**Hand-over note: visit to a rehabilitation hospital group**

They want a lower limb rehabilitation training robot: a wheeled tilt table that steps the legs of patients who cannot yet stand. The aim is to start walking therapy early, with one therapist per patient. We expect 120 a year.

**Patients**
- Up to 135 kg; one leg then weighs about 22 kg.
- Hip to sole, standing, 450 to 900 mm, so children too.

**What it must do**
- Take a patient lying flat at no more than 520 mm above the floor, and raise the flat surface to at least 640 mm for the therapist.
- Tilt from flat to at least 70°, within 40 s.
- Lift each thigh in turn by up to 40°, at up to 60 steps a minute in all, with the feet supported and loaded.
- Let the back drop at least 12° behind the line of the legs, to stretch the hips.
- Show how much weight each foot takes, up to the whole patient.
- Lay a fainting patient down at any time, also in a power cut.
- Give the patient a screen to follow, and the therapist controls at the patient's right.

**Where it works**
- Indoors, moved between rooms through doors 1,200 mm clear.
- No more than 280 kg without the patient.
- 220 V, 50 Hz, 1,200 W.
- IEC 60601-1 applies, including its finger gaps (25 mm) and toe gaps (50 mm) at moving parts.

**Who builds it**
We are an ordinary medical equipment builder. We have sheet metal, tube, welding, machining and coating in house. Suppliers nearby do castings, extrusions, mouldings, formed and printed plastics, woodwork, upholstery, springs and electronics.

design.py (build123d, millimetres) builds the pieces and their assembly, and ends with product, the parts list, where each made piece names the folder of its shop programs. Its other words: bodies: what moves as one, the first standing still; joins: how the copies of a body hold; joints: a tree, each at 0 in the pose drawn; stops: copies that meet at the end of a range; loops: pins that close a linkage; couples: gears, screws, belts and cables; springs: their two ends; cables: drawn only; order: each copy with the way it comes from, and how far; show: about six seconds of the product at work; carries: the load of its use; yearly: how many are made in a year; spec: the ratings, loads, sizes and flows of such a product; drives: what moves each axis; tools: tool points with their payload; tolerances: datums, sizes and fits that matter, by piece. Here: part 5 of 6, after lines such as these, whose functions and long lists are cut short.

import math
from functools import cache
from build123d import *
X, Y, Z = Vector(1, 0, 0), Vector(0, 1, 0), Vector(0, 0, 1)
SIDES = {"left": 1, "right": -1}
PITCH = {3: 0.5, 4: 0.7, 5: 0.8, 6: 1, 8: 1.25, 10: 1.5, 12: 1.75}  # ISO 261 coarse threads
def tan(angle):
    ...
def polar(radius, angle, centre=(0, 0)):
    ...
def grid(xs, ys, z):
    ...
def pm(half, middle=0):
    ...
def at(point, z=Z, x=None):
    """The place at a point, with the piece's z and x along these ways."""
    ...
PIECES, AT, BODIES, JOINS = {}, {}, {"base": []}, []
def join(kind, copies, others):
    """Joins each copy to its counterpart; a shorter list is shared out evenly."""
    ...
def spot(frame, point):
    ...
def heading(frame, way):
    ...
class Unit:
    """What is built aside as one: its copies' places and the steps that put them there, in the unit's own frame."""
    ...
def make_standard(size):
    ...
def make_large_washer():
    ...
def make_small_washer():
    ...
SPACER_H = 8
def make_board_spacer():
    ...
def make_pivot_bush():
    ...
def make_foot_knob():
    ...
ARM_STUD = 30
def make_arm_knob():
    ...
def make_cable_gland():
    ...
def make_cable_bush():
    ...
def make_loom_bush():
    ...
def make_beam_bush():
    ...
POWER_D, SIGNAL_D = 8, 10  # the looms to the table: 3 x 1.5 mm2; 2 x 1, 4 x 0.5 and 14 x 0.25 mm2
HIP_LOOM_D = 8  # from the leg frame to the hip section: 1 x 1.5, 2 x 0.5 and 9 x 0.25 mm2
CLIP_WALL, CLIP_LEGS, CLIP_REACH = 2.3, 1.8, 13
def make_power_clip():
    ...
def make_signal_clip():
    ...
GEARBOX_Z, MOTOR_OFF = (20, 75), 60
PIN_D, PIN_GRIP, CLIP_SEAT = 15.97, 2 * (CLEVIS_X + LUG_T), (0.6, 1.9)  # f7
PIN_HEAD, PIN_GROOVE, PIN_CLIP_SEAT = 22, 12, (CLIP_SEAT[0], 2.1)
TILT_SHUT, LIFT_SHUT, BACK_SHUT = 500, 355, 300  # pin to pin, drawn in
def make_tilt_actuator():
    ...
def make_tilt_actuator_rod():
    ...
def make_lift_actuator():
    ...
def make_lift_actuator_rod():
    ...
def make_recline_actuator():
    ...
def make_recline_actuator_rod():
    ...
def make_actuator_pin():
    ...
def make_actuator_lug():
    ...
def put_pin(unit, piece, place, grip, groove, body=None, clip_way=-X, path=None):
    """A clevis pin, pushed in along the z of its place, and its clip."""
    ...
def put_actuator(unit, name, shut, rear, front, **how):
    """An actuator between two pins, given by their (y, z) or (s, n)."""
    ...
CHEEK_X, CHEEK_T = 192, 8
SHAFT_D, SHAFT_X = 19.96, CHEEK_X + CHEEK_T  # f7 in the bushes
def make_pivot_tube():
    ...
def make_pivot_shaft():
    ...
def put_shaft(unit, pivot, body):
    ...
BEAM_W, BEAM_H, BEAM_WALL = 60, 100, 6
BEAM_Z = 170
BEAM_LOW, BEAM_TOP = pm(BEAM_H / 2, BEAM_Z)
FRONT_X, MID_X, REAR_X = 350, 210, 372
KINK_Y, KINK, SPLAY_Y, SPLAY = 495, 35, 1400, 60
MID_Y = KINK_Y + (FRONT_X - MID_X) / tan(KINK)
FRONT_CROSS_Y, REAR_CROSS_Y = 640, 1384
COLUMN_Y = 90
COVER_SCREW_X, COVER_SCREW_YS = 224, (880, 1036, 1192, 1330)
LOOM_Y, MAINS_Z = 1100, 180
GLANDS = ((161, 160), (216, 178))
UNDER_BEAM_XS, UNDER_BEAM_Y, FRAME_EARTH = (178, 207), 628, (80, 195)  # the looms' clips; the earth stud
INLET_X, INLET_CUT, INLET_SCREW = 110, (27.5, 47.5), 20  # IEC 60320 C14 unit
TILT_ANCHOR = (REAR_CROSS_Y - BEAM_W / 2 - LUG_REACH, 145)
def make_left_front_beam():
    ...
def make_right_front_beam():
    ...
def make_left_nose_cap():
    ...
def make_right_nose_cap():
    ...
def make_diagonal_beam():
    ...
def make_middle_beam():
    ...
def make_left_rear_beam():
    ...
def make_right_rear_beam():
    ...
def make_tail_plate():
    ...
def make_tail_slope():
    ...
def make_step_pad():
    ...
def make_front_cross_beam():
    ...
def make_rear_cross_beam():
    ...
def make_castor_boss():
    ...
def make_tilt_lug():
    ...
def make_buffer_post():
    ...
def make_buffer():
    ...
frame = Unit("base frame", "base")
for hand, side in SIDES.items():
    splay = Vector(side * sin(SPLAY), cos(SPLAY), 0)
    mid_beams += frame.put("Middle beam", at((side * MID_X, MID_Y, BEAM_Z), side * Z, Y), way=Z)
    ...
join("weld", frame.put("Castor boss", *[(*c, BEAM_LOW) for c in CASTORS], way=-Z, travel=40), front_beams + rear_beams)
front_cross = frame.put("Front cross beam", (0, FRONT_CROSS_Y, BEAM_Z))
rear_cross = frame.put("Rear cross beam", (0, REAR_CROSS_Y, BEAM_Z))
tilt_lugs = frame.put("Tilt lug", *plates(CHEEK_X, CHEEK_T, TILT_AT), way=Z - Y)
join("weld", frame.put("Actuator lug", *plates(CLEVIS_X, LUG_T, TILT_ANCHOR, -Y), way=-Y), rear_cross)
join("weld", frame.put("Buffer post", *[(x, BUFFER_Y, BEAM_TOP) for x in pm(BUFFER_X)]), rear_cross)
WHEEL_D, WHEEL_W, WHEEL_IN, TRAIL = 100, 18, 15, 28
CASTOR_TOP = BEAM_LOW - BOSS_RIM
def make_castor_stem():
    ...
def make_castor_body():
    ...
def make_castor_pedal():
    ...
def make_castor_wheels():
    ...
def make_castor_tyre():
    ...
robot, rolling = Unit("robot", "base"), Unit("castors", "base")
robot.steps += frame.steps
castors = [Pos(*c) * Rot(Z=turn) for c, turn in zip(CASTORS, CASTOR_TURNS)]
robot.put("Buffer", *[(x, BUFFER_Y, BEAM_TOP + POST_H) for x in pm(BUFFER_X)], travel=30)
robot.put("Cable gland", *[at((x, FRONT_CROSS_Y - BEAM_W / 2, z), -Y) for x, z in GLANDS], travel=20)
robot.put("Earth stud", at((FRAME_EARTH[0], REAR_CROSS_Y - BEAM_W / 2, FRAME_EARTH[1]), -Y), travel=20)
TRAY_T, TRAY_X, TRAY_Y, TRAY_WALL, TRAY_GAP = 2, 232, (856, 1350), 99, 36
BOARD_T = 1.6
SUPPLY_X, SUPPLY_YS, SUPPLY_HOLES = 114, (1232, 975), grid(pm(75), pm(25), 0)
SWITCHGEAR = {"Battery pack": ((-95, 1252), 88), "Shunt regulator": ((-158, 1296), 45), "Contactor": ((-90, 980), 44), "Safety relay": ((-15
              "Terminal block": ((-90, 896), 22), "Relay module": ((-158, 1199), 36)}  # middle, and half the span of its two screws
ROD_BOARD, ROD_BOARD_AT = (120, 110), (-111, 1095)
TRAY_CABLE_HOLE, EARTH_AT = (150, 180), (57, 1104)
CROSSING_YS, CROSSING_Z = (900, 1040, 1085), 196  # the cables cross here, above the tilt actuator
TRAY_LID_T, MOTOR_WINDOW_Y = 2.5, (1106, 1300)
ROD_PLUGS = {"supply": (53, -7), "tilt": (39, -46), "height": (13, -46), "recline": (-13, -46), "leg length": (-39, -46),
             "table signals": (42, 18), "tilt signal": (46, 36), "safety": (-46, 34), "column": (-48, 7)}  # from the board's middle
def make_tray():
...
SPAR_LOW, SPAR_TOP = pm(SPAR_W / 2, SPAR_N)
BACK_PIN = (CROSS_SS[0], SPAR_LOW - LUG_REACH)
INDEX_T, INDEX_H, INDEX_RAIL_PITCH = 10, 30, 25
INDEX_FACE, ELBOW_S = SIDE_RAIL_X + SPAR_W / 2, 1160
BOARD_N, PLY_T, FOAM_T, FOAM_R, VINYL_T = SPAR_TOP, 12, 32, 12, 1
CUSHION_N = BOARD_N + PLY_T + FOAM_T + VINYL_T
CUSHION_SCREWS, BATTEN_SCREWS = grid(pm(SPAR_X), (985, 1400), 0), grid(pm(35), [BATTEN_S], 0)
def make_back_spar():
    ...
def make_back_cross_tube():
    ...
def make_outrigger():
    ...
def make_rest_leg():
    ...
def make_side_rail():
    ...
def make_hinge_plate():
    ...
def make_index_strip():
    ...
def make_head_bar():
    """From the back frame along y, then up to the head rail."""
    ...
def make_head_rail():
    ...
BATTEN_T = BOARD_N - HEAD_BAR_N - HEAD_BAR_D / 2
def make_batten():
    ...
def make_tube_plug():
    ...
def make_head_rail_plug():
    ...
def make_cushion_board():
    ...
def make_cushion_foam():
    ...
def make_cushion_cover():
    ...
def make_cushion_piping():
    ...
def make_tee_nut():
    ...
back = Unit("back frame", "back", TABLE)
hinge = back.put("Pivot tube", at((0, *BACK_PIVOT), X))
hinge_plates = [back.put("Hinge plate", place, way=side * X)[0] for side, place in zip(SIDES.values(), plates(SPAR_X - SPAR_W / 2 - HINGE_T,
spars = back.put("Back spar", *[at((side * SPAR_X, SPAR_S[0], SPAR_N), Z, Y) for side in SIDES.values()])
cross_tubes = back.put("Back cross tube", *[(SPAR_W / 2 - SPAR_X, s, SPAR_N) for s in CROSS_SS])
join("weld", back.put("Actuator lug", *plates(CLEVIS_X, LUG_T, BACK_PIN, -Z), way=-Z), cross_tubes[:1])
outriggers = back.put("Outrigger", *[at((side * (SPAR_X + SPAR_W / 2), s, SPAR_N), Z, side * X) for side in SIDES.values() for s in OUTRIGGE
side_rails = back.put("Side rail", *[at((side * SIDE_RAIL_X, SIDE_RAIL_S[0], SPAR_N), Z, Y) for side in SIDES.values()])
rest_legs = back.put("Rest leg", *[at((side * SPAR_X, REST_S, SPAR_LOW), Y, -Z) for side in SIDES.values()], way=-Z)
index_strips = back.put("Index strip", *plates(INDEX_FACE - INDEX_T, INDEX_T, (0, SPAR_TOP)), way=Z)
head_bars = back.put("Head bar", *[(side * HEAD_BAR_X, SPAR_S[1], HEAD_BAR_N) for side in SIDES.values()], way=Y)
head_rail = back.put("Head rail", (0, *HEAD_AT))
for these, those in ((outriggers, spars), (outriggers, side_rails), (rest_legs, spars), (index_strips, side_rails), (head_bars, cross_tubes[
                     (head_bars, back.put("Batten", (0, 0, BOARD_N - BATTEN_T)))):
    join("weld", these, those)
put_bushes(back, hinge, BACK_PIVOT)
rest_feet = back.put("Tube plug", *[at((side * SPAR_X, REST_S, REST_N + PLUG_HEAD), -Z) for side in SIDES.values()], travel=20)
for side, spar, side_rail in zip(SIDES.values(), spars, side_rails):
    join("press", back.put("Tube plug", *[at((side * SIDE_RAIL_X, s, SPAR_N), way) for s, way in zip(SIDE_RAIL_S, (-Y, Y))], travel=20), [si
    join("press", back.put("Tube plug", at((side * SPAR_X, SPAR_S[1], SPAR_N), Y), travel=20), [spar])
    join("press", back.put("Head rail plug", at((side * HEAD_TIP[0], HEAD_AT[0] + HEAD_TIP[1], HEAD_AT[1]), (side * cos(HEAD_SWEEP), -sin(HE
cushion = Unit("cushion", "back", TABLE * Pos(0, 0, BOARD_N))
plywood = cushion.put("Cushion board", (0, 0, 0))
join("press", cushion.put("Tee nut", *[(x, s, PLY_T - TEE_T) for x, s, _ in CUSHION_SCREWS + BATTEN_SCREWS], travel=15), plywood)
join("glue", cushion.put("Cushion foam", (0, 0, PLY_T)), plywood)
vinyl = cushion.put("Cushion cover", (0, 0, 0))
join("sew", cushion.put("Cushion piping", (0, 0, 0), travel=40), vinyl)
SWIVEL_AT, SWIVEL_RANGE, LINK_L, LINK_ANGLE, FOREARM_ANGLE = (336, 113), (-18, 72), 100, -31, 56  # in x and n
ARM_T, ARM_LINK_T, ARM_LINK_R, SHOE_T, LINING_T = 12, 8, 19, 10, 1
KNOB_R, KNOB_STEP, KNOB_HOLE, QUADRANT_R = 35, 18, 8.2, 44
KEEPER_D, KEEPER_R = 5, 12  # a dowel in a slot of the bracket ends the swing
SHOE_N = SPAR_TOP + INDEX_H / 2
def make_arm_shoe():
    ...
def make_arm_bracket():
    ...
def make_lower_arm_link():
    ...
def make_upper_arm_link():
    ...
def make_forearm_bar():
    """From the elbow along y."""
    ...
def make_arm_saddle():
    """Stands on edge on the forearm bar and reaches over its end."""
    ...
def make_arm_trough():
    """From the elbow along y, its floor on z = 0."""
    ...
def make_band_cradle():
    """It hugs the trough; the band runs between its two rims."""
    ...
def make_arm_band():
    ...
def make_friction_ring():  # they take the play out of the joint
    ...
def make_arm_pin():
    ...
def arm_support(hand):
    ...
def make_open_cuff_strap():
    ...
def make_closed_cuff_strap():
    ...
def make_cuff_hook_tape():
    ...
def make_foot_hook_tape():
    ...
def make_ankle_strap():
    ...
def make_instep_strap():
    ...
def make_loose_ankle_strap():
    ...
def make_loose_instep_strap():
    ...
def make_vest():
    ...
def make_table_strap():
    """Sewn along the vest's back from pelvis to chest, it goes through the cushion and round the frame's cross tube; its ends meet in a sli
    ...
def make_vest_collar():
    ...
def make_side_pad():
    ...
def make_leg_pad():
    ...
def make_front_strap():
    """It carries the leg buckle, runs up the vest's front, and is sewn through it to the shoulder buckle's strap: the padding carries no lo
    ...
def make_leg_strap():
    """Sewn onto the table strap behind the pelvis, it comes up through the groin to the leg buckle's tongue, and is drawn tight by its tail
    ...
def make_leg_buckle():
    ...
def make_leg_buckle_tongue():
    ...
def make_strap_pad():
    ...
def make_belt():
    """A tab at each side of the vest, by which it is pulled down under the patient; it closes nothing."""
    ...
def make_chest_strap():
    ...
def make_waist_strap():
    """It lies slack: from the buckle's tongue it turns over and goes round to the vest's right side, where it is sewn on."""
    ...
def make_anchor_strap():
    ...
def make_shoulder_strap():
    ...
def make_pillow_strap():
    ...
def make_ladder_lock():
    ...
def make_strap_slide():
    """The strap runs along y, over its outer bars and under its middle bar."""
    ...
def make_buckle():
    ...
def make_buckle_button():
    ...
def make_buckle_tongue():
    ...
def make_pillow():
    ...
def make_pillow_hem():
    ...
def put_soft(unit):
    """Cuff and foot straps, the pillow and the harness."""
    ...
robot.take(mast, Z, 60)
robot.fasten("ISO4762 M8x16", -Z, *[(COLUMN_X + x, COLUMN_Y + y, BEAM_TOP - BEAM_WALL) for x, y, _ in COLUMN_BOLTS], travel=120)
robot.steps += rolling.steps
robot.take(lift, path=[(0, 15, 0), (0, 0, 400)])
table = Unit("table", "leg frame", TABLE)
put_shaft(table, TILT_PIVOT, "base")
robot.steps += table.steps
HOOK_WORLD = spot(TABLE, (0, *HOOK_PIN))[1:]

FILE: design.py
robot.take(electrics, -Z, 110)
robot.fasten("ISO7380 M4x8", -Z, *grid(pm(COVER_SCREW_X), COVER_SCREW_YS, BEAM_LOW - TRAY_T))
robot.put("Tray lid", (0, 0, BEAM_TOP), travel=40)
robot.put("Base cover", (0, 0, BEAM_TOP + TRAY_LID_T))
robot.fasten("ISO7380 M4x12", Z, *grid(pm(COVER_SCREW_X), COVER_SCREW_YS, BEAM_TOP + TRAY_LID_T + SHELL_T))

for hand in SIDES:
    put_hip(hips, hand)
legs.take(hips, path=[(0, 200, 0), (0, 0, 150)])  # it is lowered with the lock pads between its stop screws, and pushed in under the deck brackets
legs.fasten("ISO4762 M4x10", -Z, *RUNNER_CARRIAGE_SCREWS)
table = Unit("table", "leg frame", TABLE)
table.take(legs, Z, 300)
put_shaft(table, LIFT_PIVOT, "leg frame")
put_actuator(table, "lift", LIFT_SHUT, LIFT_ANCHOR, CRANK_PIN, way=Z)
for point, body, side in ((LIFT_ANCHOR, "leg frame", 1), (CRANK_PIN, "lift arm", -1)):
    put_pin(table, "Actuator pin", at((side * PIN_GRIP / 2, *point), side * X, Z), PIN_GRIP, PIN_GROOVE, body, path=[(side * (PIN_GRIP + 7), 0, 0), (0, 0, 120)])
table.put("Yoke bridge", (0, YOKE_S, BRIDGE_N), body="yoke")
table.fasten("ISO7380 M6x16", Z, *[(x, YOKE_S + y, BRIDGE_N + BRIDGE_T - BRIDGE_SINK) for x, y in BRIDGE_HOLES], body="yoke")
table.put("Leg deck", (0, 0, LEG_DECK_N))
table.fasten("ISO10642 M4x12", Z, *[(x, s, LEG_DECK_N) for x, s, _ in PILLARS])
table.fasten("ISO10642 M4x8", Z, *BRACKET_SCREWS)
table.take(back, Y, 200)
put_shaft(table, BACK_PIVOT, "hip section")
put_actuator(table, "recline", BACK_SHUT, BACK_ANCHOR, BACK_PIN, way=(Vector(0, *BACK_PIN) - Vector(0, *BACK_ANCHOR)).cross(X))
for point, body in ((BACK_ANCHOR, "hip section"), (BACK_PIN, "back")):
    put_pin(table, "Actuator pin", at((PIN_GRIP / 2, *point), X, Z), PIN_GRIP, PIN_GROOVE, body)
table.put("Knee panel", (0, 0, KNEE_N), travel=40, body="hip section")
table.fasten("ISO7380 M4x8", Z, *grid(pm(CHEEK_X + CHEEK_T / 2), KNEE_SCREW_SS, KNEE_N + SKIN_T), body="hip section")
table.put("Barrel cover", (0, *HIP_AT), body="hip section")
table.fasten("ISO7380 M4x8", Z, *grid(pm(BARREL_SCREW_X), [HIP_AT[0] + s for s in BARREL_SCREW_SS], HIP_AT[1] + BARREL / 2 + SKIN_T), body="hip section")
shell = Unit("leg cover", "leg frame", TABLE)
leg_cover = shell.put("Leg cover", (0, 0, 0))
join("glue", shell.put("Slot lips", *[(x, 0, -SHELL_T) for x in pm(SLOT_X)], way=-Z), leg_cover)
for side, plate in zip(SIDES.values(), side_plates):
    join("glue", table.put("Cover spacer", *[at((side * (CHEEK_X + CHEEK_T), s, n), side * X) for s, n in COVER_SCREWS], travel=20), [plate])
table.take(shell, path=[(0, -20, 0), (0, 0, 190)])
table.fasten("ISO10642 M4x12", END_OUT, *grid(pm(END_SCREW_X), [END_SCREW_S], END_SCREW_N))
for side in SIDES.values():
    table.fasten("ISO10642 M4x12", side * X, *[(side * (COVER_X - n * tan(COVER_DRAFT) + 0.2), s, n) for s, n in COVER_SCREWS])
lock_bolt = table.fasten(f"ISO4762 M{LOCK_M}x{LOCK_L}", -X, (-SHAFT_X, *LOCK_AT), body="lock bolt")
for hand in SIDES:
    put_thigh(table, hand)
    put_foot(table, hand)
table.take(cushion, Z, 80)
table.fasten("ISO4762 M6x12", -Z, *[(x, s, SPAR_TOP - SPAR[2]) for x, s, _ in CUSHION_SCREWS], body="back", travel=60)
table.fasten("ISO4762 M6x20", -Z, *[(x, s, BOARD_N - BATTEN_T) for x, s, _ in BATTEN_SCREWS], body="back")
for hand, side in SIDES.items():
    table.take(arm_support(hand), side * X, 60)
    table.fasten("ISO4762 M6x20", side * X, *[(side * (INDEX_FACE + SHOE_T), s, SHOE_N) for s in pm(INDEX_RAIL_PITCH, ELBOW_S)], body="back")
put_soft(table)
robot.steps += table.steps + screens.steps

if __name__ == "__main__":
    assembly = Compound(children=[
        *[place * make_middle_beam() for place in AT["Middle beam"]],  # Middle beam
        *[place * make_diagonal_beam() for place in AT["Diagonal beam"]],  # Diagonal beam
        *[place * make_left_front_beam() for place in AT["Left front beam"]],  # Left front beam
        *[place * make_left_rear_beam() for place in AT["Left rear beam"]],  # Left rear beam
        *[place * make_left_nose_cap() for place in AT["Left nose cap"]],  # Left nose cap
        *[place * make_tail_plate() for place in AT["Tail plate"]],  # Tail plate
        *[place * make_tail_slope() for place in AT["Tail slope"]],  # Tail slope
        *[place * make_right_front_beam() for place in AT["Right front beam"]],  # Right front beam
        *[place * make_right_rear_beam() for place in AT["Right rear beam"]],  # Right rear beam
        *[place * make_right_nose_cap() for place in AT["Right nose cap"]],  # Right nose cap
        *[place * make_castor_boss() for place in AT["Castor boss"]],  # Castor boss
        *[place * make_front_cross_beam() for place in AT["Front cross beam"]],  # Front cross beam
        *[place * make_rear_cross_beam() for place in AT["Rear cross beam"]],  # Rear cross beam
        *[place * make_tilt_lug() for place in AT["Tilt lug"]],  # Tilt lug
        *[place * make_actuator_lug() for place in AT["Actuator lug"]],  # Actuator lug
        *[place * make_buffer_post() for place in AT["Buffer post"]],  # Buffer post
        *[place * make_castor_stem() for place in AT["Castor stem"]],  # Castor stem
        *[place * make_castor_body() for place in AT["Castor body"]],  # Castor body
        *[place * make_castor_pedal() for place in AT["Castor pedal"]],  # Castor pedal
        *[place * make_castor_wheels() for place in AT["Castor wheels"]],  # Castor wheels
        *[place * make_castor_tyre() for place in AT["Castor tyre"]],  # Castor tyre
        *[place * make_buffer() for place in AT["Buffer"]],  # Buffer
        *[place * make_cable_gland() for place in AT["Cable gland"]],  # Cable gland
        *[place * make_cable_bush() for place in AT["Cable bush"]],  # Cable bush
        *[place * make_loom_bush() for place in AT["Loom bush"]],  # Loom bush
        *[place * make_beam_bush() for place in AT["Beam bush"]],  # Beam bush
        *[place * make_power_clip() for place in AT["Power clip"]],  # Power clip
        *[place * make_standard("ISO7380 M5x8") for place in AT["Button screw M5x8"]],  # Button screw M5x8
        *[place * make_signal_clip() for place in AT["Signal clip"]],  # Signal clip
        *[place * make_earth_stud() for place in AT["Earth stud"]],  # Earth stud
        *[place * make_step_pad() for place in AT["Step pad"]],  # Step pad
        *[place * make_tray() for place in AT["Tray"]],  # Tray
        *[place * make_standard("CLINCH M4") for place in AT["Clinch nut M4"]],  # Clinch nut M4
        *[place * make_standard("STANDOFF M3x10") for place in AT["Standoff M3x10"]],  # Standoff M3x10
        *[place * make_left_partition() for place in AT["Left partition"]],  # Left partition
        *[place * make_standard("ISO7380 M4x8") for place in AT["Button screw M4x8"]],  # Button screw M4x8
        *[place * make_right_partition() for place in AT["Right partition"]],  # Right partition
        *[place * make_drive_supply() for place in AT["Drive supply"]],  # Drive supply
        *[place * make_standard("ISO7380 M4x5") for place in AT["Button screw M4x5"]],  # Button screw M4x5
        *[place * make_logic_supply() for place in AT["Logic supply"]],  # Logic supply
        *[place * make_push_rod_board() for place in AT["Push rod board"]],  # Push rod board
        *[place * make_standard("ISO7380 M3x6") for place in AT["Button screw M3x6"]],  # Button screw M3x6
        *[place * make_battery_pack() for place in AT["Battery pack"]],  # Battery pack
        *[place * make_standard("ISO4762 M4x8") for place in AT["Cap screw M4x8"]],  # Cap screw M4x8
        *[place * make_shunt_regulator() for place in AT["Shunt regulator"]],  # Shunt regulator
        *[place * make_contactor() for place in AT["Contactor"]],  # Contactor
        *[place * make_safety_relay() for place in AT["Safety relay"]],  # Safety relay
        *[place * make_terminal_block() for place in AT["Terminal block"]],  # Terminal block
        *[place * make_relay_module() for place in AT["Relay module"]],  # Relay module
        *[place * make_mains_inlet() for place in AT["Mains inlet"]],  # Mains inlet
        *[place * make_standard("ISO10642 M3x10") for place in AT["Countersunk screw M3x10"]],  # Countersunk screw M3x10
        *[place * make_column() for place in AT["Column"]],  # Column
        *[place * make_column_foot() for place in AT["Column foot"]],  # Column foot
        *[place * make_console_arm() for place in AT["Console arm"]],  # Console arm
        *[place * make_console_insert() for place in AT["Console insert"]],  # Console insert
        *[place * make_riser() for place in AT["Riser"]],  # Riser
        *[place * make_screen_boom() for place in AT["Screen boom"]],  # Screen boom
        *[place * make_screen_stub() for place in AT["Screen stub"]],  # Screen stub
        *[place * make_screen_plate() for place in AT["Screen plate"]],  # Screen plate
        *[place * make_gusset() for place in AT["Gusset"]],  # Gusset
        *[place * make_panel_bracket() for place in AT["Panel bracket"]],  # Panel bracket
        *[place * make_loudspeaker() for place in AT["Loudspeaker"]],  # Loudspeaker
        *[place * make_push_button_body() for place in AT["Push button body"]],  # Push button body
        *[place * make_push_button() for place in AT["Push button"]],  # Push button
        *[place * make_column_strip() for place in AT["Column strip"]],  # Column strip
        *[place * make_standard("ISO7380 M3x5") for place in AT["Button screw M3x5"]],  # Button screw M3x5
        *[place * make_console_cover() for place in AT["Console cover"]],  # Console cover
        *[place * make_shelf() for place in AT["Shelf"]],  # Shelf
        *[place * make_column_cap() for place in AT["Column cap"]],  # Column cap
        *[place * make_stop_body() for place in AT["Stop body"]],  # Stop body
        *[place * make_stop_button() for place in AT["Stop button"]],  # Stop button
        *[place * make_stop_contacts() for place in AT["Stop contacts"]],  # Stop contacts
        *[place * make_standard("TAPPING 2.9x13") for place in AT["Tapping screw 2.9x13"]],  # Tapping screw 2.9x13
        *[place * make_pod_plate() for place in AT["Pod plate"]],  # Pod plate
        *[place * make_standard("STANDOFF M3x8") for place in AT["Standoff M3x8"]],  # Standoff M3x8
        *[place * make_core_board() for place in AT["Core board"]],  # Core board
        *[place * make_pod_shell() for place in AT["Pod shell"]],  # Pod shell
        *[place * make_operator_panel() for place in AT["Operator panel"]],  # Operator panel
        *[place * make_standard("ISO7380 M4x10") for place in AT["Button screw M4x10"]],  # Button screw M4x10
        *[place * make_patient_screen() for place in AT["Patient screen"]],  # Patient screen
        *[place * make_pivot_tube() for place in AT["Pivot tube"]],  # Pivot tube
        *[place * make_lift_plate() for place in AT["Lift plate"]],  # Lift plate
        *[place * make_lift_link() for place in AT["Lift link"]],  # Lift link
        *[place * make_lift_web() for place in AT["Lift web"]],  # Lift web
        *[place * make_pivot_bush() for place in AT["Pivot bush"]],  # Pivot bush
        *[place * make_pan() for place in AT["Pan"]],  # Pan
        *[place * make_side_plate() for place in AT["Side plate"]],  # Side plate
        *[place * make_lock_pad() for place in AT["Lock pad"]],  # Lock pad
        *[place * make_deck_bracket() for place in AT["Deck bracket"]],  # Deck bracket
        *[place * make_foot_cheek() for place in AT["Foot cheek"]],  # Foot cheek
        *[place * make_hip_pan() for place in AT["Hip pan"]],  # Hip pan
        *[place * make_runner() for place in AT["Runner"]],  # Runner
        *[place * make_runner_packer() for place in AT["Runner packer"]],  # Runner packer
        *[place * make_hip_plate() for place in AT["Hip plate"]],  # Hip plate
        *[place * make_hip_wall() for place in AT["Hip wall"]],  # Hip wall
        *[place * make_hip_cross_tube() for place in AT["Hip cross tube"]],  # Hip cross tube
        *[place * make_anchor_rib() for place in AT["Anchor rib"]],  # Anchor rib
        *[place * make_anchor_tube() for place in AT["Anchor tube"]],  # Anchor tube
        *[place * make_cover_lug() for place in AT["Cover lug"]],  # Cover lug
        *[place * make_deck_pillar() for place in AT["Deck pillar"]],  # Deck pillar
        *[place * make_tube_plug() for place in AT["Tube plug"]],  # Tube plug
        *[place * make_servo_drive() for place in AT["Servo drive"]],  # Servo drive
        *[place * make_standard("ISO4762 M4x10") for place in AT["Cap screw M4x10"]],  # Cap screw M4x10
        *[place * make_junction() for place in AT["Junction"]],  # Junction
        *[place * make_level_switch() for place in AT["Level switch"]],  # Level switch
        *[place * make_board_spacer() for place in AT["Board spacer"]],  # Board spacer
        *[place * make_amplifier_board() for place in AT["Amplifier board"]],  # Amplifier board
        *[place * make_standard("ISO4762 M3x16") for place in AT["Cap screw M3x16"]],  # Cap screw M3x16
        *[place * make_rail() for place in AT["Rail"]],  # Rail
        *[place * make_standard("ISO4762 M4x16") for place in AT["Cap screw M4x16"]],  # Cap screw M4x16
        *[place * make_carriage() for place in AT["Carriage"]],  # Carriage
        *[place * make_yoke_block() for place in AT["Yoke block"]],  # Yoke block
        *[place * make_load_cell() for place in AT["Load cell"]],  # Load cell
        *[place * make_slider_plate() for place in AT["Slider plate"]],  # Slider plate
        *[place * make_slider_post() for place in AT["Slider post"]],  # Slider post
        *[place * make_slider_lug() for place in AT["Slider lug"]],  # Slider lug
        *[place * make_standard("ISO4762 M4x12") for place in AT["Cap screw M4x12"]],  # Cap screw M4x12
        *[place * make_slider_bumper() for place in AT["Slider bumper"]],  # Slider bumper
        *[place * make_spring_rod() for place in AT["Spring rod"]],  # Spring rod
        *[place * make_foot_spring() for place in AT["Foot spring"]],  # Foot spring
        *[place * make_standard("ISO2338 6x20") for place in AT["Dowel pin 6x20"]],  # Dowel pin 6x20
        *[place * make_track_actuator() for place in AT["Track actuator"]],  # Track actuator
        *[place * make_track_slide() for place in AT["Track slide"]],  # Track slide
        *[place * make_standard("ISO7380 M6x20") for place in AT["Button screw M6x20"]],  # Button screw M6x20
        *[place * make_hinge_plate() for place in AT["Hinge plate"]],  # Hinge plate
        *[place * make_back_spar() for place in AT["Back spar"]],  # Back spar
        *[place * make_back_cross_tube() for place in AT["Back cross tube"]],  # Back cross tube
        *[place * make_outrigger() for place in AT["Outrigger"]],  # Outrigger
        *[place * make_side_rail() for place in AT["Side rail"]],  # Side rail
        *[place * make_rest_leg() for place in AT["Rest leg"]],  # Rest leg
        *[place * make_index_strip() for place in AT["Index strip"]],  # Index strip
        *[place * make_head_bar() for place in AT["Head bar"]],  # Head bar
        *[place * make_head_rail() for place in AT["Head rail"]],  # Head rail
        *[place * make_batten() for place in AT["Batten"]],  # Batten
        *[place * make_head_rail_plug() for place in AT["Head rail plug"]],  # Head rail plug
        *[place * make_cushion_board() for place in AT["Cushion board"]],  # Cushion board
        *[place * make_tee_nut() for place in AT["Tee nut"]],  # Tee nut
        *[place * make_cushion_foam() for place in AT["Cushion foam"]],  # Cushion foam
        *[place * make_cushion_cover() for place in AT["Cushion cover"]],  # Cushion cover
        *[place * make_cushion_piping() for place in AT["Cushion piping"]],  # Cushion piping
        *[place * make_standard("ISO4762 M8x16") for place in AT["Cap screw M8x16"]],  # Cap screw M8x16
        *[place * make_pivot_shaft() for place in AT["Pivot shaft"]],  # Pivot shaft
        *[place * make_large_washer() for place in AT["Large washer"]],  # Large washer
        *[place * make_standard("ISO7380 M8x16") for place in AT["Button screw M8x16"]],  # Button screw M8x16
        *[place * make_tilt_actuator() for place in AT["Tilt actuator"]],  # Tilt actuator
        *[place * make_tilt_actuator_rod() for place in AT["Tilt actuator rod"]],  # Tilt actuator rod
        *[place * make_actuator_pin() for place in AT["Actuator pin"]],  # Actuator pin
        *[place * make_standard("DIN6799 12") for place in AT["Retaining clip 12"]],  # Retaining clip 12
        *[place * make_tray_lid() for place in AT["Tray lid"]],  # Tray lid
        *[place * make_base_cover() for place in AT["Base cover"]],  # Base cover
        *[place * make_standard("ISO7380 M4x12") for place in AT["Button screw M4x12"]],  # Button screw M4x12
        *[place * make_output_bearing_outer() for place in AT["Output bearing outer"]],  # Output bearing outer
        *[place * make_output_bearing_inner() for place in AT["Output bearing inner"]],  # Output bearing inner
        *[place * make_friction_shim() for place in AT["Friction shim"]],  # Friction shim
        *[place * make_output_hub() for place in AT["Output hub"]],  # Output hub
        *[place * make_gear_housing() for place in AT["Gear housing"]],  # Gear housing
        *[place * make_standard("ISO4762 M4x20") for place in AT["Cap screw M4x20"]],  # Cap screw M4x20
        *[place * make_flexspline() for place in AT["Flexspline"]],  # Flexspline
        *[place * make_clamp_ring() for place in AT["Clamp ring"]],  # Clamp ring
        *[place * make_standard("ISO4762 M6x16") for place in AT["Cap screw M6x16"]],  # Cap screw M6x16
        *[place * make_circular_spline() for place in AT["Circular spline"]],  # Circular spline
        *[place * make_rotor_shaft() for place in AT["Rotor shaft"]],  # Rotor shaft
        *[place * make_rotor() for place in AT["Rotor"]],  # Rotor
        *[place * make_standard("MAGNET 6x2.5") for place in AT["Magnet 6x2.5"]],  # Magnet 6x2.5
        *[place * make_rotor_bearing_inner() for place in AT["Rotor bearing inner"]],  # Rotor bearing inner
        *[place * make_rotor_bearing_outer() for place in AT["Rotor bearing outer"]],  # Rotor bearing outer
        *[place * make_bearing_shield() for place in AT["Bearing shield"]],  # Bearing shield
        *[place * make_gear_key() for place in AT["Gear key"]],  # Gear key
        *[place * make_wave_generator() for place in AT["Wave generator"]],  # Wave generator
        *[place * make_small_washer() for place in AT["Small washer"]],  # Small washer
        *[place * make_standard("ISO4762 M4x25") for place in AT["Cap screw M4x25"]],  # Cap screw M4x25
        *[place * make_motor_housing() for place in AT["Motor housing"]],  # Motor housing
        *[place * make_stator() for place in AT["Stator"]],  # Stator
        *[place * make_bearing_spring() for place in AT["Bearing spring"]],  # Bearing spring
        *[place * make_brake_plate() for place in AT["Brake plate"]],  # Brake plate
        *[place * make_standard("ISO4762 M4x50") for place in AT["Cap screw M4x50"]],  # Cap screw M4x50
        *[place * make_brake_key() for place in AT["Brake key"]],  # Brake key
        *[place * make_brake() for place in AT["Brake"]],  # Brake
        *[place * make_brake_disc() for place in AT["Brake disc"]],  # Brake disc
        *[place * make_encoder_spacer() for place in AT["Encoder spacer"]],  # Encoder spacer
        *[place * make_encoder_board() for place in AT["Encoder board"]],  # Encoder board
        *[place * make_standard("ISO4762 M6x20") for place in AT["Cap screw M6x20"]],  # Cap screw M6x20
        *[place * make_hip_switch() for place in AT["Hip switch"]],  # Hip switch

        *[place * make_lift_actuator() for place in AT["Lift actuator"]],  # Lift actuator
        *[place * make_lift_actuator_rod() for place in AT["Lift actuator rod"]],  # Lift actuator rod
        *[place * make_yoke_bridge() for place in AT["Yoke bridge"]],  # Yoke bridge
        *[place * make_standard("ISO7380 M6x16") for place in AT["Button screw M6x16"]],  # Button screw M6x16
        *[place * make_leg_deck() for place in AT["Leg deck"]],  # Leg deck
        *[place * make_standard("ISO10642 M4x8") for place in AT["Countersunk screw M4x8"]],  # Countersunk screw M4x8
        *[place * make_standard("ISO10642 M4x12") for place in AT["Countersunk screw M4x12"]],  # Countersunk screw M4x12
        *[place * make_recline_actuator() for place in AT["Recline actuator"]],  # Recline actuator
        *[place * make_recline_actuator_rod() for place in AT["Recline actuator rod"]],  # Recline actuator rod
        *[place * make_knee_panel() for place in AT["Knee panel"]],  # Knee panel
        *[place * make_barrel_cover() for place in AT["Barrel cover"]],  # Barrel cover
        *[place * make_leg_cover() for place in AT["Leg cover"]],  # Leg cover
        *[place * make_slot_lips() for place in AT["Slot lips"]],  # Slot lips
        *[place * make_cover_spacer() for place in AT["Cover spacer"]],  # Cover spacer
        *[place * make_standard("ISO4762 M12x40") for place in AT["Cap screw M12x40"]],  # Cap screw M12x40
        *[place * make_hip_housing() for place in AT["Hip housing"]],  # Hip housing
        *[place * make_glide_strip() for place in AT["Glide strip"]],  # Glide strip
        *[place * make_left_thigh_arm() for place in AT["Left thigh arm"]],  # Left thigh arm
        *[place * make_arm_stop() for place in AT["Arm stop"]],  # Arm stop
        *[place * make_arm_end_block() for place in AT["Arm end block"]],  # Arm end block
        *[place * make_arm_tail_plug() for place in AT["Arm tail plug"]],  # Arm tail plug
        *[place * make_standard("ISO4762 M6x12") for place in AT["Cap screw M6x12"]],  # Cap screw M6x12
        *[place * make_cuff_riser() for place in AT["Cuff riser"]],  # Cuff riser
        *[place * make_cuff_bar() for place in AT["Cuff bar"]],  # Cuff bar
        *[place * make_standard("ISO4762 M6x60") for place in AT["Cap screw M6x60"]],  # Cap screw M6x60
        *[place * make_cuff_slider() for place in AT["Cuff slider"]],  # Cuff slider
        *[place * make_cuff_keeper() for place in AT["Cuff keeper"]],  # Cuff keeper
        *[place * make_standard("ROD M10x255") for place in AT["Threaded rod M10x255"]],  # Threaded rod M10x255
        *[place * make_cuff_knob() for place in AT["Cuff knob"]],  # Cuff knob
        *[place * make_standard("ISO4026 M5x12") for place in AT["Set screw M5x12"]],  # Set screw M5x12
        *[place * make_standard("ISO7040 M10") for place in AT["Lock nut M10"]],  # Lock nut M10
        *[place * make_cuff_shell() for place in AT["Cuff shell"]],  # Cuff shell
        *[place * make_cuff_wings() for place in AT["Cuff wings"]],  # Cuff wings
        *[place * make_shell_rivet() for place in AT["Shell rivet"]],  # Shell rivet
        *[place * make_strap_loop() for place in AT["Strap loop"]],  # Strap loop
        *[place * make_loop_rivet() for place in AT["Loop rivet"]],  # Loop rivet
        *[place * make_cuff_pad() for place in AT["Cuff pad"]],  # Cuff pad
        *[place * make_standard("ISO7380 M5x10") for place in AT["Button screw M5x10"]],  # Button screw M5x10
        *[place * make_hip_lid() for place in AT["Hip lid"]],  # Hip lid
        *[place * make_standard("ISO4026 M4x12") for place in AT["Set screw M4x12"]],  # Set screw M4x12
        *[place * make_standard("ISO4762 M6x25") for place in AT["Cap screw M6x25"]],  # Cap screw M6x25
        *[place * make_hip_cap() for place in AT["Hip cap"]],  # Hip cap
        *[place * make_plunger_body() for place in AT["Plunger body"]],  # Plunger body
        *[place * make_plunger_pin() for place in AT["Plunger pin"]],  # Plunger pin
        *[place * make_foot_arm() for place in AT["Foot arm"]],  # Foot arm
        *[place * make_heel_buffer() for place in AT["Heel buffer"]],  # Heel buffer
        *[place * make_pedal() for place in AT["Pedal"]],  # Pedal
        *[place * make_pedal_cheek() for place in AT["Pedal cheek"]],  # Pedal cheek
        *[place * make_pedal_bush() for place in AT["Pedal bush"]],  # Pedal bush
        *[place * make_tread() for place in AT["Tread"]],  # Tread
        *[place * make_pedal_pin() for place in AT["Pedal pin"]],  # Pedal pin
        *[place * make_standard("DIN6799 8") for place in AT["Retaining clip 8"]],  # Retaining clip 8
        *[place * make_standard("ISO4026 M6x16") for place in AT["Set screw M6x16"]],  # Set screw M6x16
        *[place * make_foot_base() for place in AT["Foot base"]],  # Foot base
        *[place * make_standard("ISO4762 M8x25") for place in AT["Cap screw M8x25"]],  # Cap screw M8x25
        *[place * make_clamp_plate() for place in AT["Clamp plate"]],  # Clamp plate
        *[place * make_guide_screw() for place in AT["Guide screw"]],  # Guide screw
        *[place * make_foot_knob() for place in AT["Foot knob"]],  # Foot knob
        *[place * make_right_thigh_arm() for place in AT["Right thigh arm"]],  # Right thigh arm
        *[place * make_arm_shoe() for place in AT["Arm shoe"]],  # Arm shoe
        *[place * make_arm_bracket() for place in AT["Arm bracket"]],  # Arm bracket
        *[place * make_friction_ring() for place in AT["Friction ring"]],  # Friction ring
        *[place * make_lower_arm_link() for place in AT["Lower arm link"]],  # Lower arm link
        *[place * make_forearm_bar() for place in AT["Forearm bar"]],  # Forearm bar
        *[place * make_arm_saddle() for place in AT["Arm saddle"]],  # Arm saddle
        *[place * make_standard("ISO2338 5x28") for place in AT["Dowel pin 5x28"]],  # Dowel pin 5x28
        *[place * make_upper_arm_link() for place in AT["Upper arm link"]],  # Upper arm link
        *[place * make_arm_pin() for place in AT["Arm pin"]],  # Arm pin
        *[place * make_arm_knob() for place in AT["Arm knob"]],  # Arm knob
        *[place * make_arm_trough() for place in AT["Arm trough"]],  # Arm trough
        *[place * make_standard("ISO10642 M5x12") for place in AT["Countersunk screw M5x12"]],  # Countersunk screw M5x12
        *[place * make_band_cradle() for place in AT["Band cradle"]],  # Band cradle
        *[place * make_arm_band() for place in AT["Arm band"]],  # Arm band
        *[place * make_open_cuff_strap() for place in AT["Open cuff strap"]],  # Open cuff strap
        *[place * make_cuff_hook_tape() for place in AT["Cuff hook tape"]],  # Cuff hook tape
        *[place * make_closed_cuff_strap() for place in AT["Closed cuff strap"]],  # Closed cuff strap
        *[place * make_ankle_strap() for place in AT["Ankle strap"]],  # Ankle strap
        *[place * make_foot_hook_tape() for place in AT["Foot hook tape"]],  # Foot hook tape
        *[place * make_instep_strap() for place in AT["Instep strap"]],  # Instep strap
        *[place * make_loose_ankle_strap() for place in AT["Loose ankle strap"]],  # Loose ankle strap
        *[place * make_loose_instep_strap() for place in AT["Loose instep strap"]],  # Loose instep strap
        *[place * make_pillow() for place in AT["Pillow"]],  # Pillow
        *[place * make_pillow_hem() for place in AT["Pillow hem"]],  # Pillow hem
        *[place * make_pillow_strap() for place in AT["Pillow strap"]],  # Pillow strap
        *[place * make_ladder_lock() for place in AT["Ladder lock"]],  # Ladder lock
        *[place * make_vest() for place in AT["Vest"]],  # Vest
        *[place * make_vest_collar() for place in AT["Vest collar"]],  # Vest collar
        *[place * make_leg_pad() for place in AT["Leg pad"]],  # Leg pad
        *[place * make_strap_slide() for place in AT["Strap slide"]],  # Strap slide
        *[place * make_table_strap() for place in AT["Table strap"]],  # Table strap
        *[place * make_leg_buckle() for place in AT["Leg buckle"]],  # Leg buckle
        *[place * make_leg_buckle_tongue() for place in AT["Leg buckle tongue"]],  # Leg buckle tongue
        *[place * make_front_strap() for place in AT["Front strap"]],  # Front strap
        *[place * make_leg_strap() for place in AT["Leg strap"]],  # Leg strap
        *[place * make_strap_pad() for place in AT["Strap pad"]],  # Strap pad
        *[place * make_side_pad() for place in AT["Side pad"]],  # Side pad
        *[place * make_belt() for place in AT["Belt"]],  # Belt
        *[place * make_buckle() for place in AT["Buckle"]],  # Buckle
        *[place * make_buckle_button() for place in AT["Buckle button"]],  # Buckle button
        *[place * make_buckle_tongue() for place in AT["Buckle tongue"]],  # Buckle tongue
        *[place * make_anchor_strap() for place in AT["Anchor strap"]],  # Anchor strap
        *[place * make_chest_strap() for place in AT["Chest strap"]],  # Chest strap
        *[place * make_waist_strap() for place in AT["Waist strap"]],  # Waist strap
        *[place * make_shoulder_strap() for place in AT["Shoulder strap"]],  # Shoulder strap
    ])


def joint(name, kind, on, point, axis, span=None, moves=None, frame=TABLE, **words):
    entry = {"name": name, "type": kind, "on": on, "moves": moves or name, "at": spot(frame, point), "axis": heading(frame, axis), **words}
    return {**entry, "range": list(span)} if span else entry


def copies(piece, body):
    return [name for name in BODIES[body] if name.rpartition("-")[0] == piece]


def one(piece, body):
    return copies(piece, body)[0]


ROOM = Location()
KNOB_OUT = 360 * (ARM_STUD - ARM_LINK_T + 0.5) / PITCH[8]  # the arm knob leaves its thread after eighteen turns, and is then pulled back
LOCK_FREE = 360 * (LOCK_L - (SHAFT_X - RUNNER_X - RUNNER_T / 2) + 1) / PITCH[LOCK_M]  # the lock bolt frees the runner after ten turns
LOCK_OUT = 360 * (LOCK_L - CHEEK_T + 0.5) / PITCH[LOCK_M]
TILT_RANGE, HEIGHT_RANGE, RECLINE_RANGE = (-TILT, TILT_MOST - TILT), (-70, 0), (-15, 0)
# The table rises level as tilt and height run together, each steered by its potentiometer; by these the controller also keeps it from reclining on the buffers.
# Should it tip head down all the same, the level switch blocks both motions that lower the head, without the processor.
# Its other contact ends the emergency lowering just short of level, before the rest legs of a reclined back reach the buffers.
# Under 3 degrees of tilt the controller holds the hips to 25, since the thigh arms' tails stand over the rear beams at the table's middle length.
joints = [joint("tilt", "hinge", "base", (0, *TILT_PIVOT), X, TILT_RANGE, "lift arm"),
          joint("height", "hinge", "lift arm", (0, *LIFT_PIVOT), X, HEIGHT_RANGE, "leg frame", after={"tilt": -HEIGHT_RANGE[0] - TILT}),
          joint("lock bolt", "screw", "leg frame", (-SHAFT_X, *LOCK_AT), -X, (0, LOCK_OUT), pitch=PITCH[LOCK_M], comes_out=True),
          joint("table length", "slide", "leg frame", (0, PAN_S[1], DECK_N), Y, (0, HIP_OUT), "hip section", after={"lock bolt": LOCK_FREE}, holds_by=[*lock_bolt, runners[1]]),
          joint("recline", "hinge", "hip section", (0, *BACK_PIVOT), X, RECLINE_RANGE, "back", holds_by=["Recline actuator-1", "Recline actuator rod-1"]),
          joint("leg length", "slide", "leg frame", (0, YOKE_S, DECK_N), Y, LEG_LENGTH, "yoke"),
          joint("stop button", "slide", "base", (COLUMN_X, COLUMN_Y, COLUMN_TOP), Z, (-5, 0), frame=ROOM, holds_by=["Stop body-1", "Stop button-1"])]
joints += [joint(name, "slide", "base", (COLUMN_X - COLUMN_W / 2, BUTTON_Y, z), X, (0, BUTTON_TRAVEL), frame=ROOM, holds_by=[f"Push button body-{k}", f"Push button-{k}"])
           for k, (name, z) in enumerate(BUTTON_ZS.items(), 1)]
loops, couples, springs, tools = [], [], [], [{"on": "Cushion board-1", "at": spot(TABLE, (0, 1100, CUSHION_N)), "payload_kg": 135}]  # the whole patient: the legs count again at the cuffs
stops = [{"joint": "leg length", "at": end, "between": ["Track actuator-1", "Track slide-1"]} for end in LEG_LENGTH]
stops += [{"joint": "table length", "at": end, "between": [screw, "Lock pad-1"]} for end, screw in zip((0, HIP_OUT), runner_stops[0])]
stops += [{"joint": "tilt", "at": TILT_STOP - TILT, "between": ["Lift plate-1", "Front cross beam-1"]}, {"joint": "tilt", "at": -TILT, "between": [rest_feet[0], "Buffer-2"]}]
drives = [{"joint": "leg length", "by": ["Track actuator-1", "Track slide-1"], "rated": 4000, "peak": 4000, "speed": 8, "brake": True}]

# The actuators' torque is their thrust on the lever that they have when the table is flat: 168, 73 and 76 mm.
for name, driven, on, lever, frame_of, rear, front, torque, speed in (("tilt", "tilt", "base", "lift arm", ROOM, TILT_ANCHOR, HOOK_WORLD, 3020, 2.6),
                                                                      ("lift", "height", "leg frame", "lift arm", TABLE, LIFT_ANCHOR, CRANK_PIN, 2190, 2.6),
                                                                      ("recline", "recline", "hip section", "back", TABLE, BACK_ANCHOR, BACK_PIN, 760, 1.9)):
    piece = f"{name.capitalize()} actuator"
    joints += [joint(f"{name} actuator", "hinge", on, (0, *rear), X, frame=frame_of),
               joint(f"{name} rod", "slide", f"{name} actuator", (0, *front), Vector(0, *front) - Vector(0, *rear), frame=frame_of)]
    loops.append({"between": [f"{name} rod", lever], "at": spot(frame_of, (0, *front)), "axis": [1, 0, 0]})
    drives.append({"joint": driven, "by": [f"{piece}-1", f"{piece} rod-1"], "rated": torque, "peak": torque, "speed": speed, "brake": True})

for k, place in enumerate(castors, 1):
    joints += [joint(f"castor {k}", "hinge", "base", (0, 0, CASTOR_TOP), Z, frame=place, holds_by=[f"Castor stem-{k}", f"Castor body-{k}"]),
               joint(f"wheel {k}", "hinge", f"castor {k}", (TRAIL, 0, WHEEL_D / 2), Y, frame=place, holds_by=[f"Castor body-{k}", f"Castor wheels-{k}"])]

for hand, side in SIDES.items():
    hip, rotor, arm, cuff, screw, slider, foot, pedal, rest, knob = [f"{hand} {part}" for part in ("hip", "rotor", "thigh", "cuff", "cuff screw", "slider", "foot", "pedal", "arm", "arm knob")]
    k, (knob_x, knob_n) = 1 + (side < 0), polar(KNOB_R, LINK_ANGLE, SWIVEL_AT)
    cuff_range = [x - CUFF_X[hand] for x in CUFF_REACH]
    tube_of, axis_point, screw_point = f"{hand.capitalize()} thigh arm-1", (side * SEAT_X, *HIP_AT), (side * CUFF_X[hand], CUFF_S, SCREW_N)
    joints += [joint(hip, "hinge", "hip section", axis_point, -X, HIP_RANGE),
               joint(rotor, "hinge", "hip section", axis_point, -X),
               joint(f"{hand} plunger", "slide", hip, (side * INDEX_X, *HIP_AT), Z, (0, PLUNGER_TRAVEL), holds_by=[f"Plunger body-{k}", f"Plunger pin-{k}"]),
               joint(arm, "slide", hip, (side * THIGH_X, *HIP_AT), -Y, (0, THIGH_OUT), after={f"{hand} plunger": PLUNGER_TRAVEL}, holds_by=[f"Plunger pin-{k}", tube_of]),
               joint(screw, "hinge", arm, screw_point, -side * X, [360 * x / PITCH[10] for x in cuff_range]),
               joint(cuff, "slide", arm, screw_point, side * X, cuff_range),
               joint(slider, "slide", "yoke", (side * RAIL_X, SLIDER_SS[0], DECK_N), Y, (-FOOT_TRAVEL, 0)),
               joint(foot, "slide", slider, (side * CLAMP_X, POST_S[1], CLAMP_N), side * X, pm(FOOT_SHIFT), holds_by=[f"Foot arm-{k}", f"Foot base-{k}"]),
               joint(pedal, "hinge", foot, (side * FOOT_X, *PEDAL_PIN), X, (0, PEDAL_LIFT), holds_by="load"),  # the foot lifts it, and it falls back on its buffer
               # The linings hold the arm support without play; the knob's stud, in its index hole, bears the patient's push, and must come out before it swings.
               joint(rest, "hinge", "back", (side * SWIVEL_AT[0], ELBOW_S, SWIVEL_AT[1]), -side * Y, SWIVEL_RANGE, after={knob: KNOB_OUT},
                     holds_by=[f"Lower arm link-{k}", copies("Friction ring", "back")[2 * k - 2]]),
               joint(knob, "screw", rest, (side * knob_x, ELBOW_S, knob_n), -Y, (0, KNOB_OUT), pitch=PITCH[8], comes_out=True)]
    couples += [{"follows": rotor, "drive": hip, "ratio": -100, "between": [f"Wave generator-{k}", f"Flexspline-{k}"], "unit": True},
                {"follows": cuff, "drive": screw, "ratio": PITCH[10] / 360, "between": [f"Cuff slider-{k}", f"Threaded rod M10x{CUFF_ROD}-{k}"]}]
    drives.append({"joint": hip, "by": [f"Stator-{k}", f"Rotor-{k}"], "rated": 80, "peak": 157, "speed": 140, "brake": True})
    tools.append({"on": f"Cuff shell-{k}", "at": spot(TABLE, (side * CUFF_X[hand], CUFF_S, CUFF_N + CUFF_HALF)), "payload_kg": 22})
    seat = [spot(TABLE, (side * RAIL_X, CELL_S + SPRING_SEAT + s, ROD_N)) for s in (0, SPRING_L)]
    springs.append({"copy": f"Foot spring-{k}", "from": ["yoke", seat[0]], "to": [slider, seat[1]]})
    guides = copies("Guide screw", foot)
    for name, end, a, b in ((slider, 0, f"Slider lug-{k}", f"Slider bumper-{2 * k - 1}"), (slider, -FOOT_TRAVEL, f"Slider lug-{k}", f"Slider bumper-{2 * k}"),
                            (foot, -FOOT_SHIFT, guides[0], f"Foot base-{k}"), (foot, FOOT_SHIFT, guides[1], f"Foot base-{k}"),
                            (pedal, 0, f"Pedal-{k}", f"Heel buffer-{k}"), (pedal, PEDAL_LIFT, f"Pedal-{k}", f"Foot arm-{k}"),
                            *[(hip, end, f"Output hub-{k}", f"Gear housing-{k}") for end in (HIP_RANGE[0] - OVERTRAVEL, HIP_RANGE[1] + OVERTRAVEL)],
                            (arm, 0, f"Arm stop-{k}", f"Hip housing-{k}"), (arm, THIGH_OUT, copies("Cap screw M6x12", arm)[1], f"Hip housing-{k}"),
                            *[(cuff, end, f"Cuff slider-{k}", f"Cuff bar-{k}") for end in cuff_range],
                            *[(rest, end, one(f"Dowel pin {KEEPER_D}x28", rest), f"Arm bracket-{k}") for end in SWIVEL_RANGE]):
        stops.append({"joint": name, "at": end, "between": [a, b]})


def cable(d, *runs, bend=4, finish="black rubber"):
    """A run is a body, its frame and the corners by which the cable follows it; between two runs it hangs free.
    Its ties are not drawn, nor the spare length that a free span is cut with for its joint's whole range (50 mm in the looms)."""
    through = []
    for body, frame, *corners in runs:
        points = [Vector(c) for c in corners]
        legs = [b - a for a, b in zip(points, points[1:])]
        room = [leg.length / (1 if k in (0, len(legs) - 1) else 2) for k, leg in enumerate(legs)]
        stations = [(points[0], legs[0])]
        for point, a, b, *spare in zip(points[1:], legs, legs[1:], room, room[1:]):
            back = min(bend * d * tan(a.get_angle(b) / 2), *spare)
            u, v, turn = a.normalized(), b.normalized(), a.get_angle(b)
            crown = [(point + (v - u).normalized() * back * tan(turn / 4), u + v)] if turn > 60 else []
            stations += [(point - u * back, a), *crown, (point + v * back, b)]
        stations.append((points[-1], legs[-1]))
        through += [[body, spot(frame, p), heading(frame, way.normalized())] for (p, way), (before, _) in zip(stations, [(None, 0)] + stations) if before is None or (p - before).length > 1]
    return {"d": d, "finish": finish, "through": through}


def fixed(*corners):
    return "base", ROOM, *corners


def in_legs(*corners, body="leg frame", side=1):
    return body, TABLE, *[(side * x, s, n) for x, s, n in corners]


def in_hips(*corners, side=1):
    return in_legs(*corners, body="hip section", side=side)


def amplifier_plug(x, y, n):
    """A lead that comes down on a plug of the amplifier board."""
    top = spot(AMPLIFIER_PLACE, (x, y, BOARD_T))
    return (*top[:2], n), top


def rod_plug(name, z, beside=0, above=0):
    """A lead that rises from the push rod board."""
    x, y = (a + b for a, b in zip(ROD_BOARD_AT, ROD_PLUGS[name]))
    return (x + beside, y, BEAM_LOW + SPACER_H + BOARD_T + above), (x + beside, y, z)


def relay_lead(x, z):
    """A lead that runs into the front of the relay module."""
    (_, y), half = SWITCHGEAR["Relay module"]
    return (x, y - half - 18, z), (x, y - half + 6, z)


def core_plug(dy, dz, x):
    """A lead from the back of the core board into the column."""
    _, y, z = spot(POD_PLACE, POD_CABLE)
    return (COLUMN_FACE + STANDOFF_H, y + dy, z + dz), (x, y + dy, z + dz)


def over_the_pivots(d, gland, under, x, n, *behind):
    """A loom from its gland through a clip under the cross beam, and slack from there to a clip on the lift arm; it goes on slack to the pan."""
    low = BEAM_LOW - d / 2 - CLIP_WALL
    front = FRONT_CROSS_Y - BEAM_W / 2 - 25 - (gland[1] - low) / 2
    return ([(gland[0], front, gland[1]), (under, front, low), *[(a, y, z or low) for a, y, z in behind]],
            in_legs((x, 390, n), (x, 462, n), (x + math.copysign(3, x - LINK_X), 495, -155), body="lift arm"))


def loom_tail(d, name, z):
    """Cores of the signal loom that go on from its end to a plug of their own."""
    return cable(d, fixed(*rod_plug(name, z), *rod_plug("height", z, beside=math.copysign(7, ROD_PLUGS[name][0] - ROD_PLUGS["height"][0]), above=10.5)[::-1]))


def supply_lead(k, pole, z):
    """A lead that rises from a terminal of the drive supply (0) or the logic supply (1)."""
    x, y = SUPPLY_X + 9.5 * pole, SUPPLY_YS[k] + (103.5 if k else -103.5)
    return (x, y, BEAM_LOW + 30.5), (x, y, z)


def across(k, dy, dz):
    """Through a pair of the partitions' bushes, from left to right."""
    return [(x, CROSSING_YS[k] + dy, CROSSING_Z + dz) for x in pm(-TRAY_GAP - 24)]


power_out, power_arm = over_the_pivots(POWER_D, GLANDS[0], UNDER_BEAM_XS[0], LIFT_WEB_CLIP[0] + CLIP_REACH, LIFT_WEB_CLIP[2] - POWER_D / 2 - CLIP_WALL,
                                       (UNDER_BEAM_XS[0], 688, 0), (60, 688, 0), (60, 688, 150))
signal_out, signal_arm = over_the_pivots(SIGNAL_D, GLANDS[1], UNDER_BEAM_XS[1], LINK_X + LINK_T + SIGNAL_D / 2 + CLIP_WALL, LINK_CLIP[1] - CLIP_REACH,
                                         (UNDER_BEAM_XS[1], 690, 0), (172, 745, 0), (172, 745, 185))
TILT_CASE = at((0, *TILT_ANCHOR), z=Vector(0, *HOOK_WORLD) - Vector(0, *TILT_ANCHOR))
AMPLIFIER_PLUGS = {"cell": (28, 2), "bus": (-8, -20)}
TAB_X = COLUMN_X - COLUMN_W / 2 + BUTTON_DEPTH + BUTTON_TAB / 2
EARTH, TERMINAL_TOP, LOOP_X, LOOP_LOW = "#7fae2b plastic", BEAM_LOW + TERMINAL_H, (-79, -83), PAN_TOP + 2
SLACK_SS, SLACK_X, SLACK_NS = (660, 716), 152, (-106, -142)  # the power loom and the hip loom each lie in a loop under the hip pan, which straightens as it slides out

# Rails                                                     Loads, with their drivers or inputs and cables
# 220 V 5.5 A   inlet with switch and fuses                 both supplies (mains lead, link); base frame, tray, hip section and leg frame, each on its own stud (earth wires)
# 48 V 12.5 A   drive supply, through the contactor         servo drives, 20 A peak each (power loom, link); shunt regulator
#                                                           each drive: hip motor (motor lead), brake (24 V output), encoder (A, B, index, RS-422), hip switch (limit input)
# 24 V 25 A     logic supply, buffered by the battery,      push rod board, one current-limited bridge for each actuator: tilt 12 A (its lead, by way of the lowering relay);
#               through the contactor and the run relay     height 10 A, leg length 4 A (signal loom, junction), recline 4 A (and on by the hip loom)
# 24 V 5 A      the same, not switched                      push rod board: four potentiometers (tilt lead; signal loom), level switch (signal loom); safety relay
#                                                           amplifier board with both load cells (junction); core board (column loom): screens, loudspeaker
#                                                           run relay's coil, through the run button (button lead)
# 24 V 12 A     battery, not switched                       lowering relay: the tilt motor, downward only, through its end switch; the relay's coil, through
#                                                           the lowering button (button lead) and the level switch's first contact (signal loom)
# stop circuit  both contacts of the button (stop lead)     safety relay: drops the contactor, and both drives' safe torque off inputs (signal loom, hip loom); the brakes close
# The signal loom's 20 cores: 3 x 2 motor; 24 V, ground, 2 x bus, 2 x safe torque off; reference, its ground, 3 potentiometers, 3 for the level switch.
# The hip loom's 12: 2 for the recline motor, 3 for its potentiometer; 24 V, ground, 2 x bus, 2 x safe torque off; earth.
cables = [
    cable(8, fixed((INLET_X + 2, 1390, 180), (INLET_X + 2, 1300, 180), (SUPPLY_X - 28.5, 1200, 184), *supply_lead(0, -3, 184)[::-1])),  # mains lead
    cable(3, fixed((INLET_X - 5, 1390, 180), (INLET_X - 5, 1322, 180), (FRAME_EARTH[0], 1322, FRAME_EARTH[1]), (FRAME_EARTH[0], 1340, FRAME_EARTH[1])), finish=EARTH),
    cable(3, fixed((FRAME_EARTH[0] - 3.5, 1347, FRAME_EARTH[1]), (EARTH_AT[0], 1330, 176), (*EARTH_AT, 176), (*EARTH_AT, BEAM_LOW + 14)), finish=EARTH),
    cable(3, fixed((EARTH_AT[0] - 3.5, EARTH_AT[1], BEAM_LOW + 8), (45, 1096, 140), (45, 1060, 170), (62, 980, 174), *across(0, 6, -6), (-82, 904, 190), (-82, 904, TERMINAL_TOP - 2)),
          finish=EARTH),  # to the power loom's third core
    cable(3, in_hips((SERVO_X - 42, 700, -72), (44, 722, -60), (*HIP_EARTH, -60), (*HIP_EARTH, PAN_TOP + 14)), finish=EARTH),
    cable(3, in_hips((HIP_EARTH[0] - 3.5, HIP_EARTH[1], -82), (-30, HIP_EARTH[1], -76), (-51, 722, -74), (-51, 706, -74)), finish=EARTH),  # by the hip loom's earth core
    cable(3, in_legs((-59, 540, -78), (-66, 565, -78), (PAN_EARTH[0], 590, -82), (PAN_EARTH[0], PAN_EARTH[1] - 3.5, -82)), finish=EARTH),  # on to the leg frame
    cable(6, fixed(*supply_lead(0, -4, 172), *supply_lead(1, 4, 172)[::-1])),  # mains link
    cable(6, fixed(*supply_lead(0, 3, 203), *across(2, 3, 7), (-80, 1050, 200), (-80, 1018, 196))),  # 48 V to the contactor
    cable(6, fixed((-94, 942, 196), (-94, 904, 196), (-94, 904, TERMINAL_TOP))),  # and on to the terminal block
    cable(5, fixed((-104, 1018, 196), (-104, 1034, 196), (-158, 1062, 196), (-158, 1265, 196), (-158, 1265, 148))),  # shunt regulator
    cable(7, fixed(*supply_lead(1, -3, 190), *across(2, 2, -6), (-80, 1110, 188), (-80, 1170, 182))),  # 24 V to the battery
    cable(6, fixed(*rod_plug("supply", 160), (-66, 1170, 160))),  # from there to the board
    cable(5, fixed((-124, 1170, 182), (-124, 1060, 182), (-108, 1018, 182))),  # and to the contactor
    cable(5, fixed((-84, 1018, 175), (-84, 1100, 175), *relay_lead(-145, 155))),  # its switched rail to the run relay
    cable(5, fixed(*relay_lead(-145, 147)[::-1], (-96, 1128, 154), (-58, 1080, 154), (-58, 1080, BEAM_LOW + SPACER_H + BOARD_T))),  # and on to the board
    cable(4, fixed((-137, 1221, 184), (-158, 1221, 184), (-158, 1221, 158))),  # the battery to the lowering relay
    cable(5, fixed(*rod_plug("safety", 184), (-148, 1010, 184))),
    cable(4, fixed((-135, 960, 185), (-112.5, 960, 185))),  # the contactor's coil
    cable(6, fixed(*rod_plug("tilt", 160), (-104, 1084, 162), (-150, 1140, 166), (-150, 1177, 182), (-150, 1177, 158))),  # the tilt lead goes by way of the lowering relay
    cable(6, fixed((-166, 1177, 158), (-166, 1177, 205), (-110, 1078, 205), (-66, 1078, 197), (-24, 1078, 197)), ("tilt actuator", TILT_CASE, (-8, 70, 205), (-8, 70, 190))),
    cable(3, fixed(*rod_plug("tilt signal", 150), *rod_plug("tilt", 150, beside=4.5, above=10.5)[::-1])),
    cable(POWER_D, fixed((-90, 888, TERMINAL_TOP), (-90, 888, 196), *across(0, -3, 1)[::-1], (156, 900, 178), (156, 830, 178), (GLANDS[0][0], 720, GLANDS[0][1]), *power_out), power_arm,
          in_legs((106, 560, -158), (108, 600, -146)),
          in_hips((108, 620, SLACK_NS[1]), *[(x, s, SLACK_NS[1]) for x, s in ((108, SLACK_SS[0]), (-SLACK_X, SLACK_SS[0]), (-SLACK_X, SLACK_SS[1]), (20, SLACK_SS[1]), (PAN_HOLE_X, PAN_HOLE_S))],
                  (PAN_HOLE_X, PAN_HOLE_S, -66), (PAN_HOLE_X, 688, -66), (SERVO_X - 42, 668, -72))),  # power loom
    cable(SIGNAL_D, fixed(*rod_plug("height", CROSSING_Z), *across(1, 0, 0)[::-1], (144, 1035, 206), (144, 930, 206), (144, 866, 184), (140, 780, 176), (113, 700, 169), (GLANDS[1][0], 628, GLANDS[1][1]), *signal_out),
          signal_arm, in_legs((145, 560, -160), (143, 596, -132), (-51, 596, -132), (-51, 596, -64), (-51, 540, -64))),  # signal loom
    cable(HIP_LOOM_D, in_legs((-57, 540, -72), (-61, 596, -66), (-61, 596, -126), (-61, 628, -120)),
          in_hips((-61, 634, -117), *[(x, s, SLACK_NS[0]) for x, s in ((-61, SLACK_SS[0]), (SLACK_X, SLACK_SS[0]), (SLACK_X, SLACK_SS[1]), (-10, SLACK_SS[1]))],
                  (-PAN_HOLE_X, PAN_HOLE_S, -132), (-PAN_HOLE_X, PAN_HOLE_S, -66), (-PAN_HOLE_X, 704, -66))),  # hip loom
    loom_tail(3, "recline", 152), loom_tail(3, "leg length", 160), loom_tail(5, "table signals", 168),
    cable(3, fixed(*relay_lead(-152, 150)[::-1], (-110, 1080, 153), (-98, 1056, 153), (-98, 1056, 140))),  # the level switch's cores, from the signal loom to the lowering relay
    cable(4, in_hips((-48, 680, -82), (SERVO_X - 42, 680, -82))),  # bus, logic supply and safe torque off to the servo drives
    cable(6, in_hips((SERVO_X - 42, 728, -84), (42 - SERVO_X, 728, -84))),  # link between the servo drives
    cable(6, in_legs((-56, 496, -62), (-56, 450, -58)), in_legs((-MOTOR_OFF, 400, -50), (-MOTOR_OFF, 360, -59), (-MOTOR_OFF, 320, -59.5), body="lift actuator")),
    cable(5, in_legs((-41, 544, -80), (-38, 570, -84), (-38, 618, -84), (100, 618, -87), (95, 330, -87), (95, 296, -76), (TRACK_X + 22, 280, -76))),  # leg length
    cable(6, in_hips((-48, 697, -64), (-12, 705, -64), (-12, 780, -64), (-40, 850, -68)), in_legs((-MOTOR_OFF, 900, -85), (-MOTOR_OFF, 920, -98), (-MOTOR_OFF, 934, -100), body="recline actuator")),
    cable(4, in_legs((-43, 496, -62), *amplifier_plug(*AMPLIFIER_PLUGS["bus"], -62))),
    cable(3, in_legs((LEVEL_AT[0], LEVEL_AT[1] + 8, -74), (LEVEL_AT[0], 496, -74))),  # level switch
    cable(8, fixed(*rod_plug("column", BEAM_Z), (-MID_X, LOOM_Y, BEAM_Z), (-MID_X, MID_Y, BEAM_Z), (-FRONT_X, KINK_Y, BEAM_Z), (COLUMN_X, COLUMN_Y + 4, BEAM_Z), *core_plug(0, -5, COLUMN_X)[::-1])),  # column loom
    cable(5, fixed((-158, 1010, 163), (-158, LOOM_Y - 6, 163), (-MID_X, LOOM_Y - 6, 163), (-MID_X, MID_Y, 160), (-FRONT_X, KINK_Y, 160), (COLUMN_X, COLUMN_Y - 5, 160), (COLUMN_X, COLUMN_Y - 5, 900),
                   (-364, COLUMN_Y + 14, 980), (-345, COLUMN_Y + 14, 1035), (-345, COLUMN_Y + 14, 1060))),  # stop lead: four cores, from the safety relay to the button
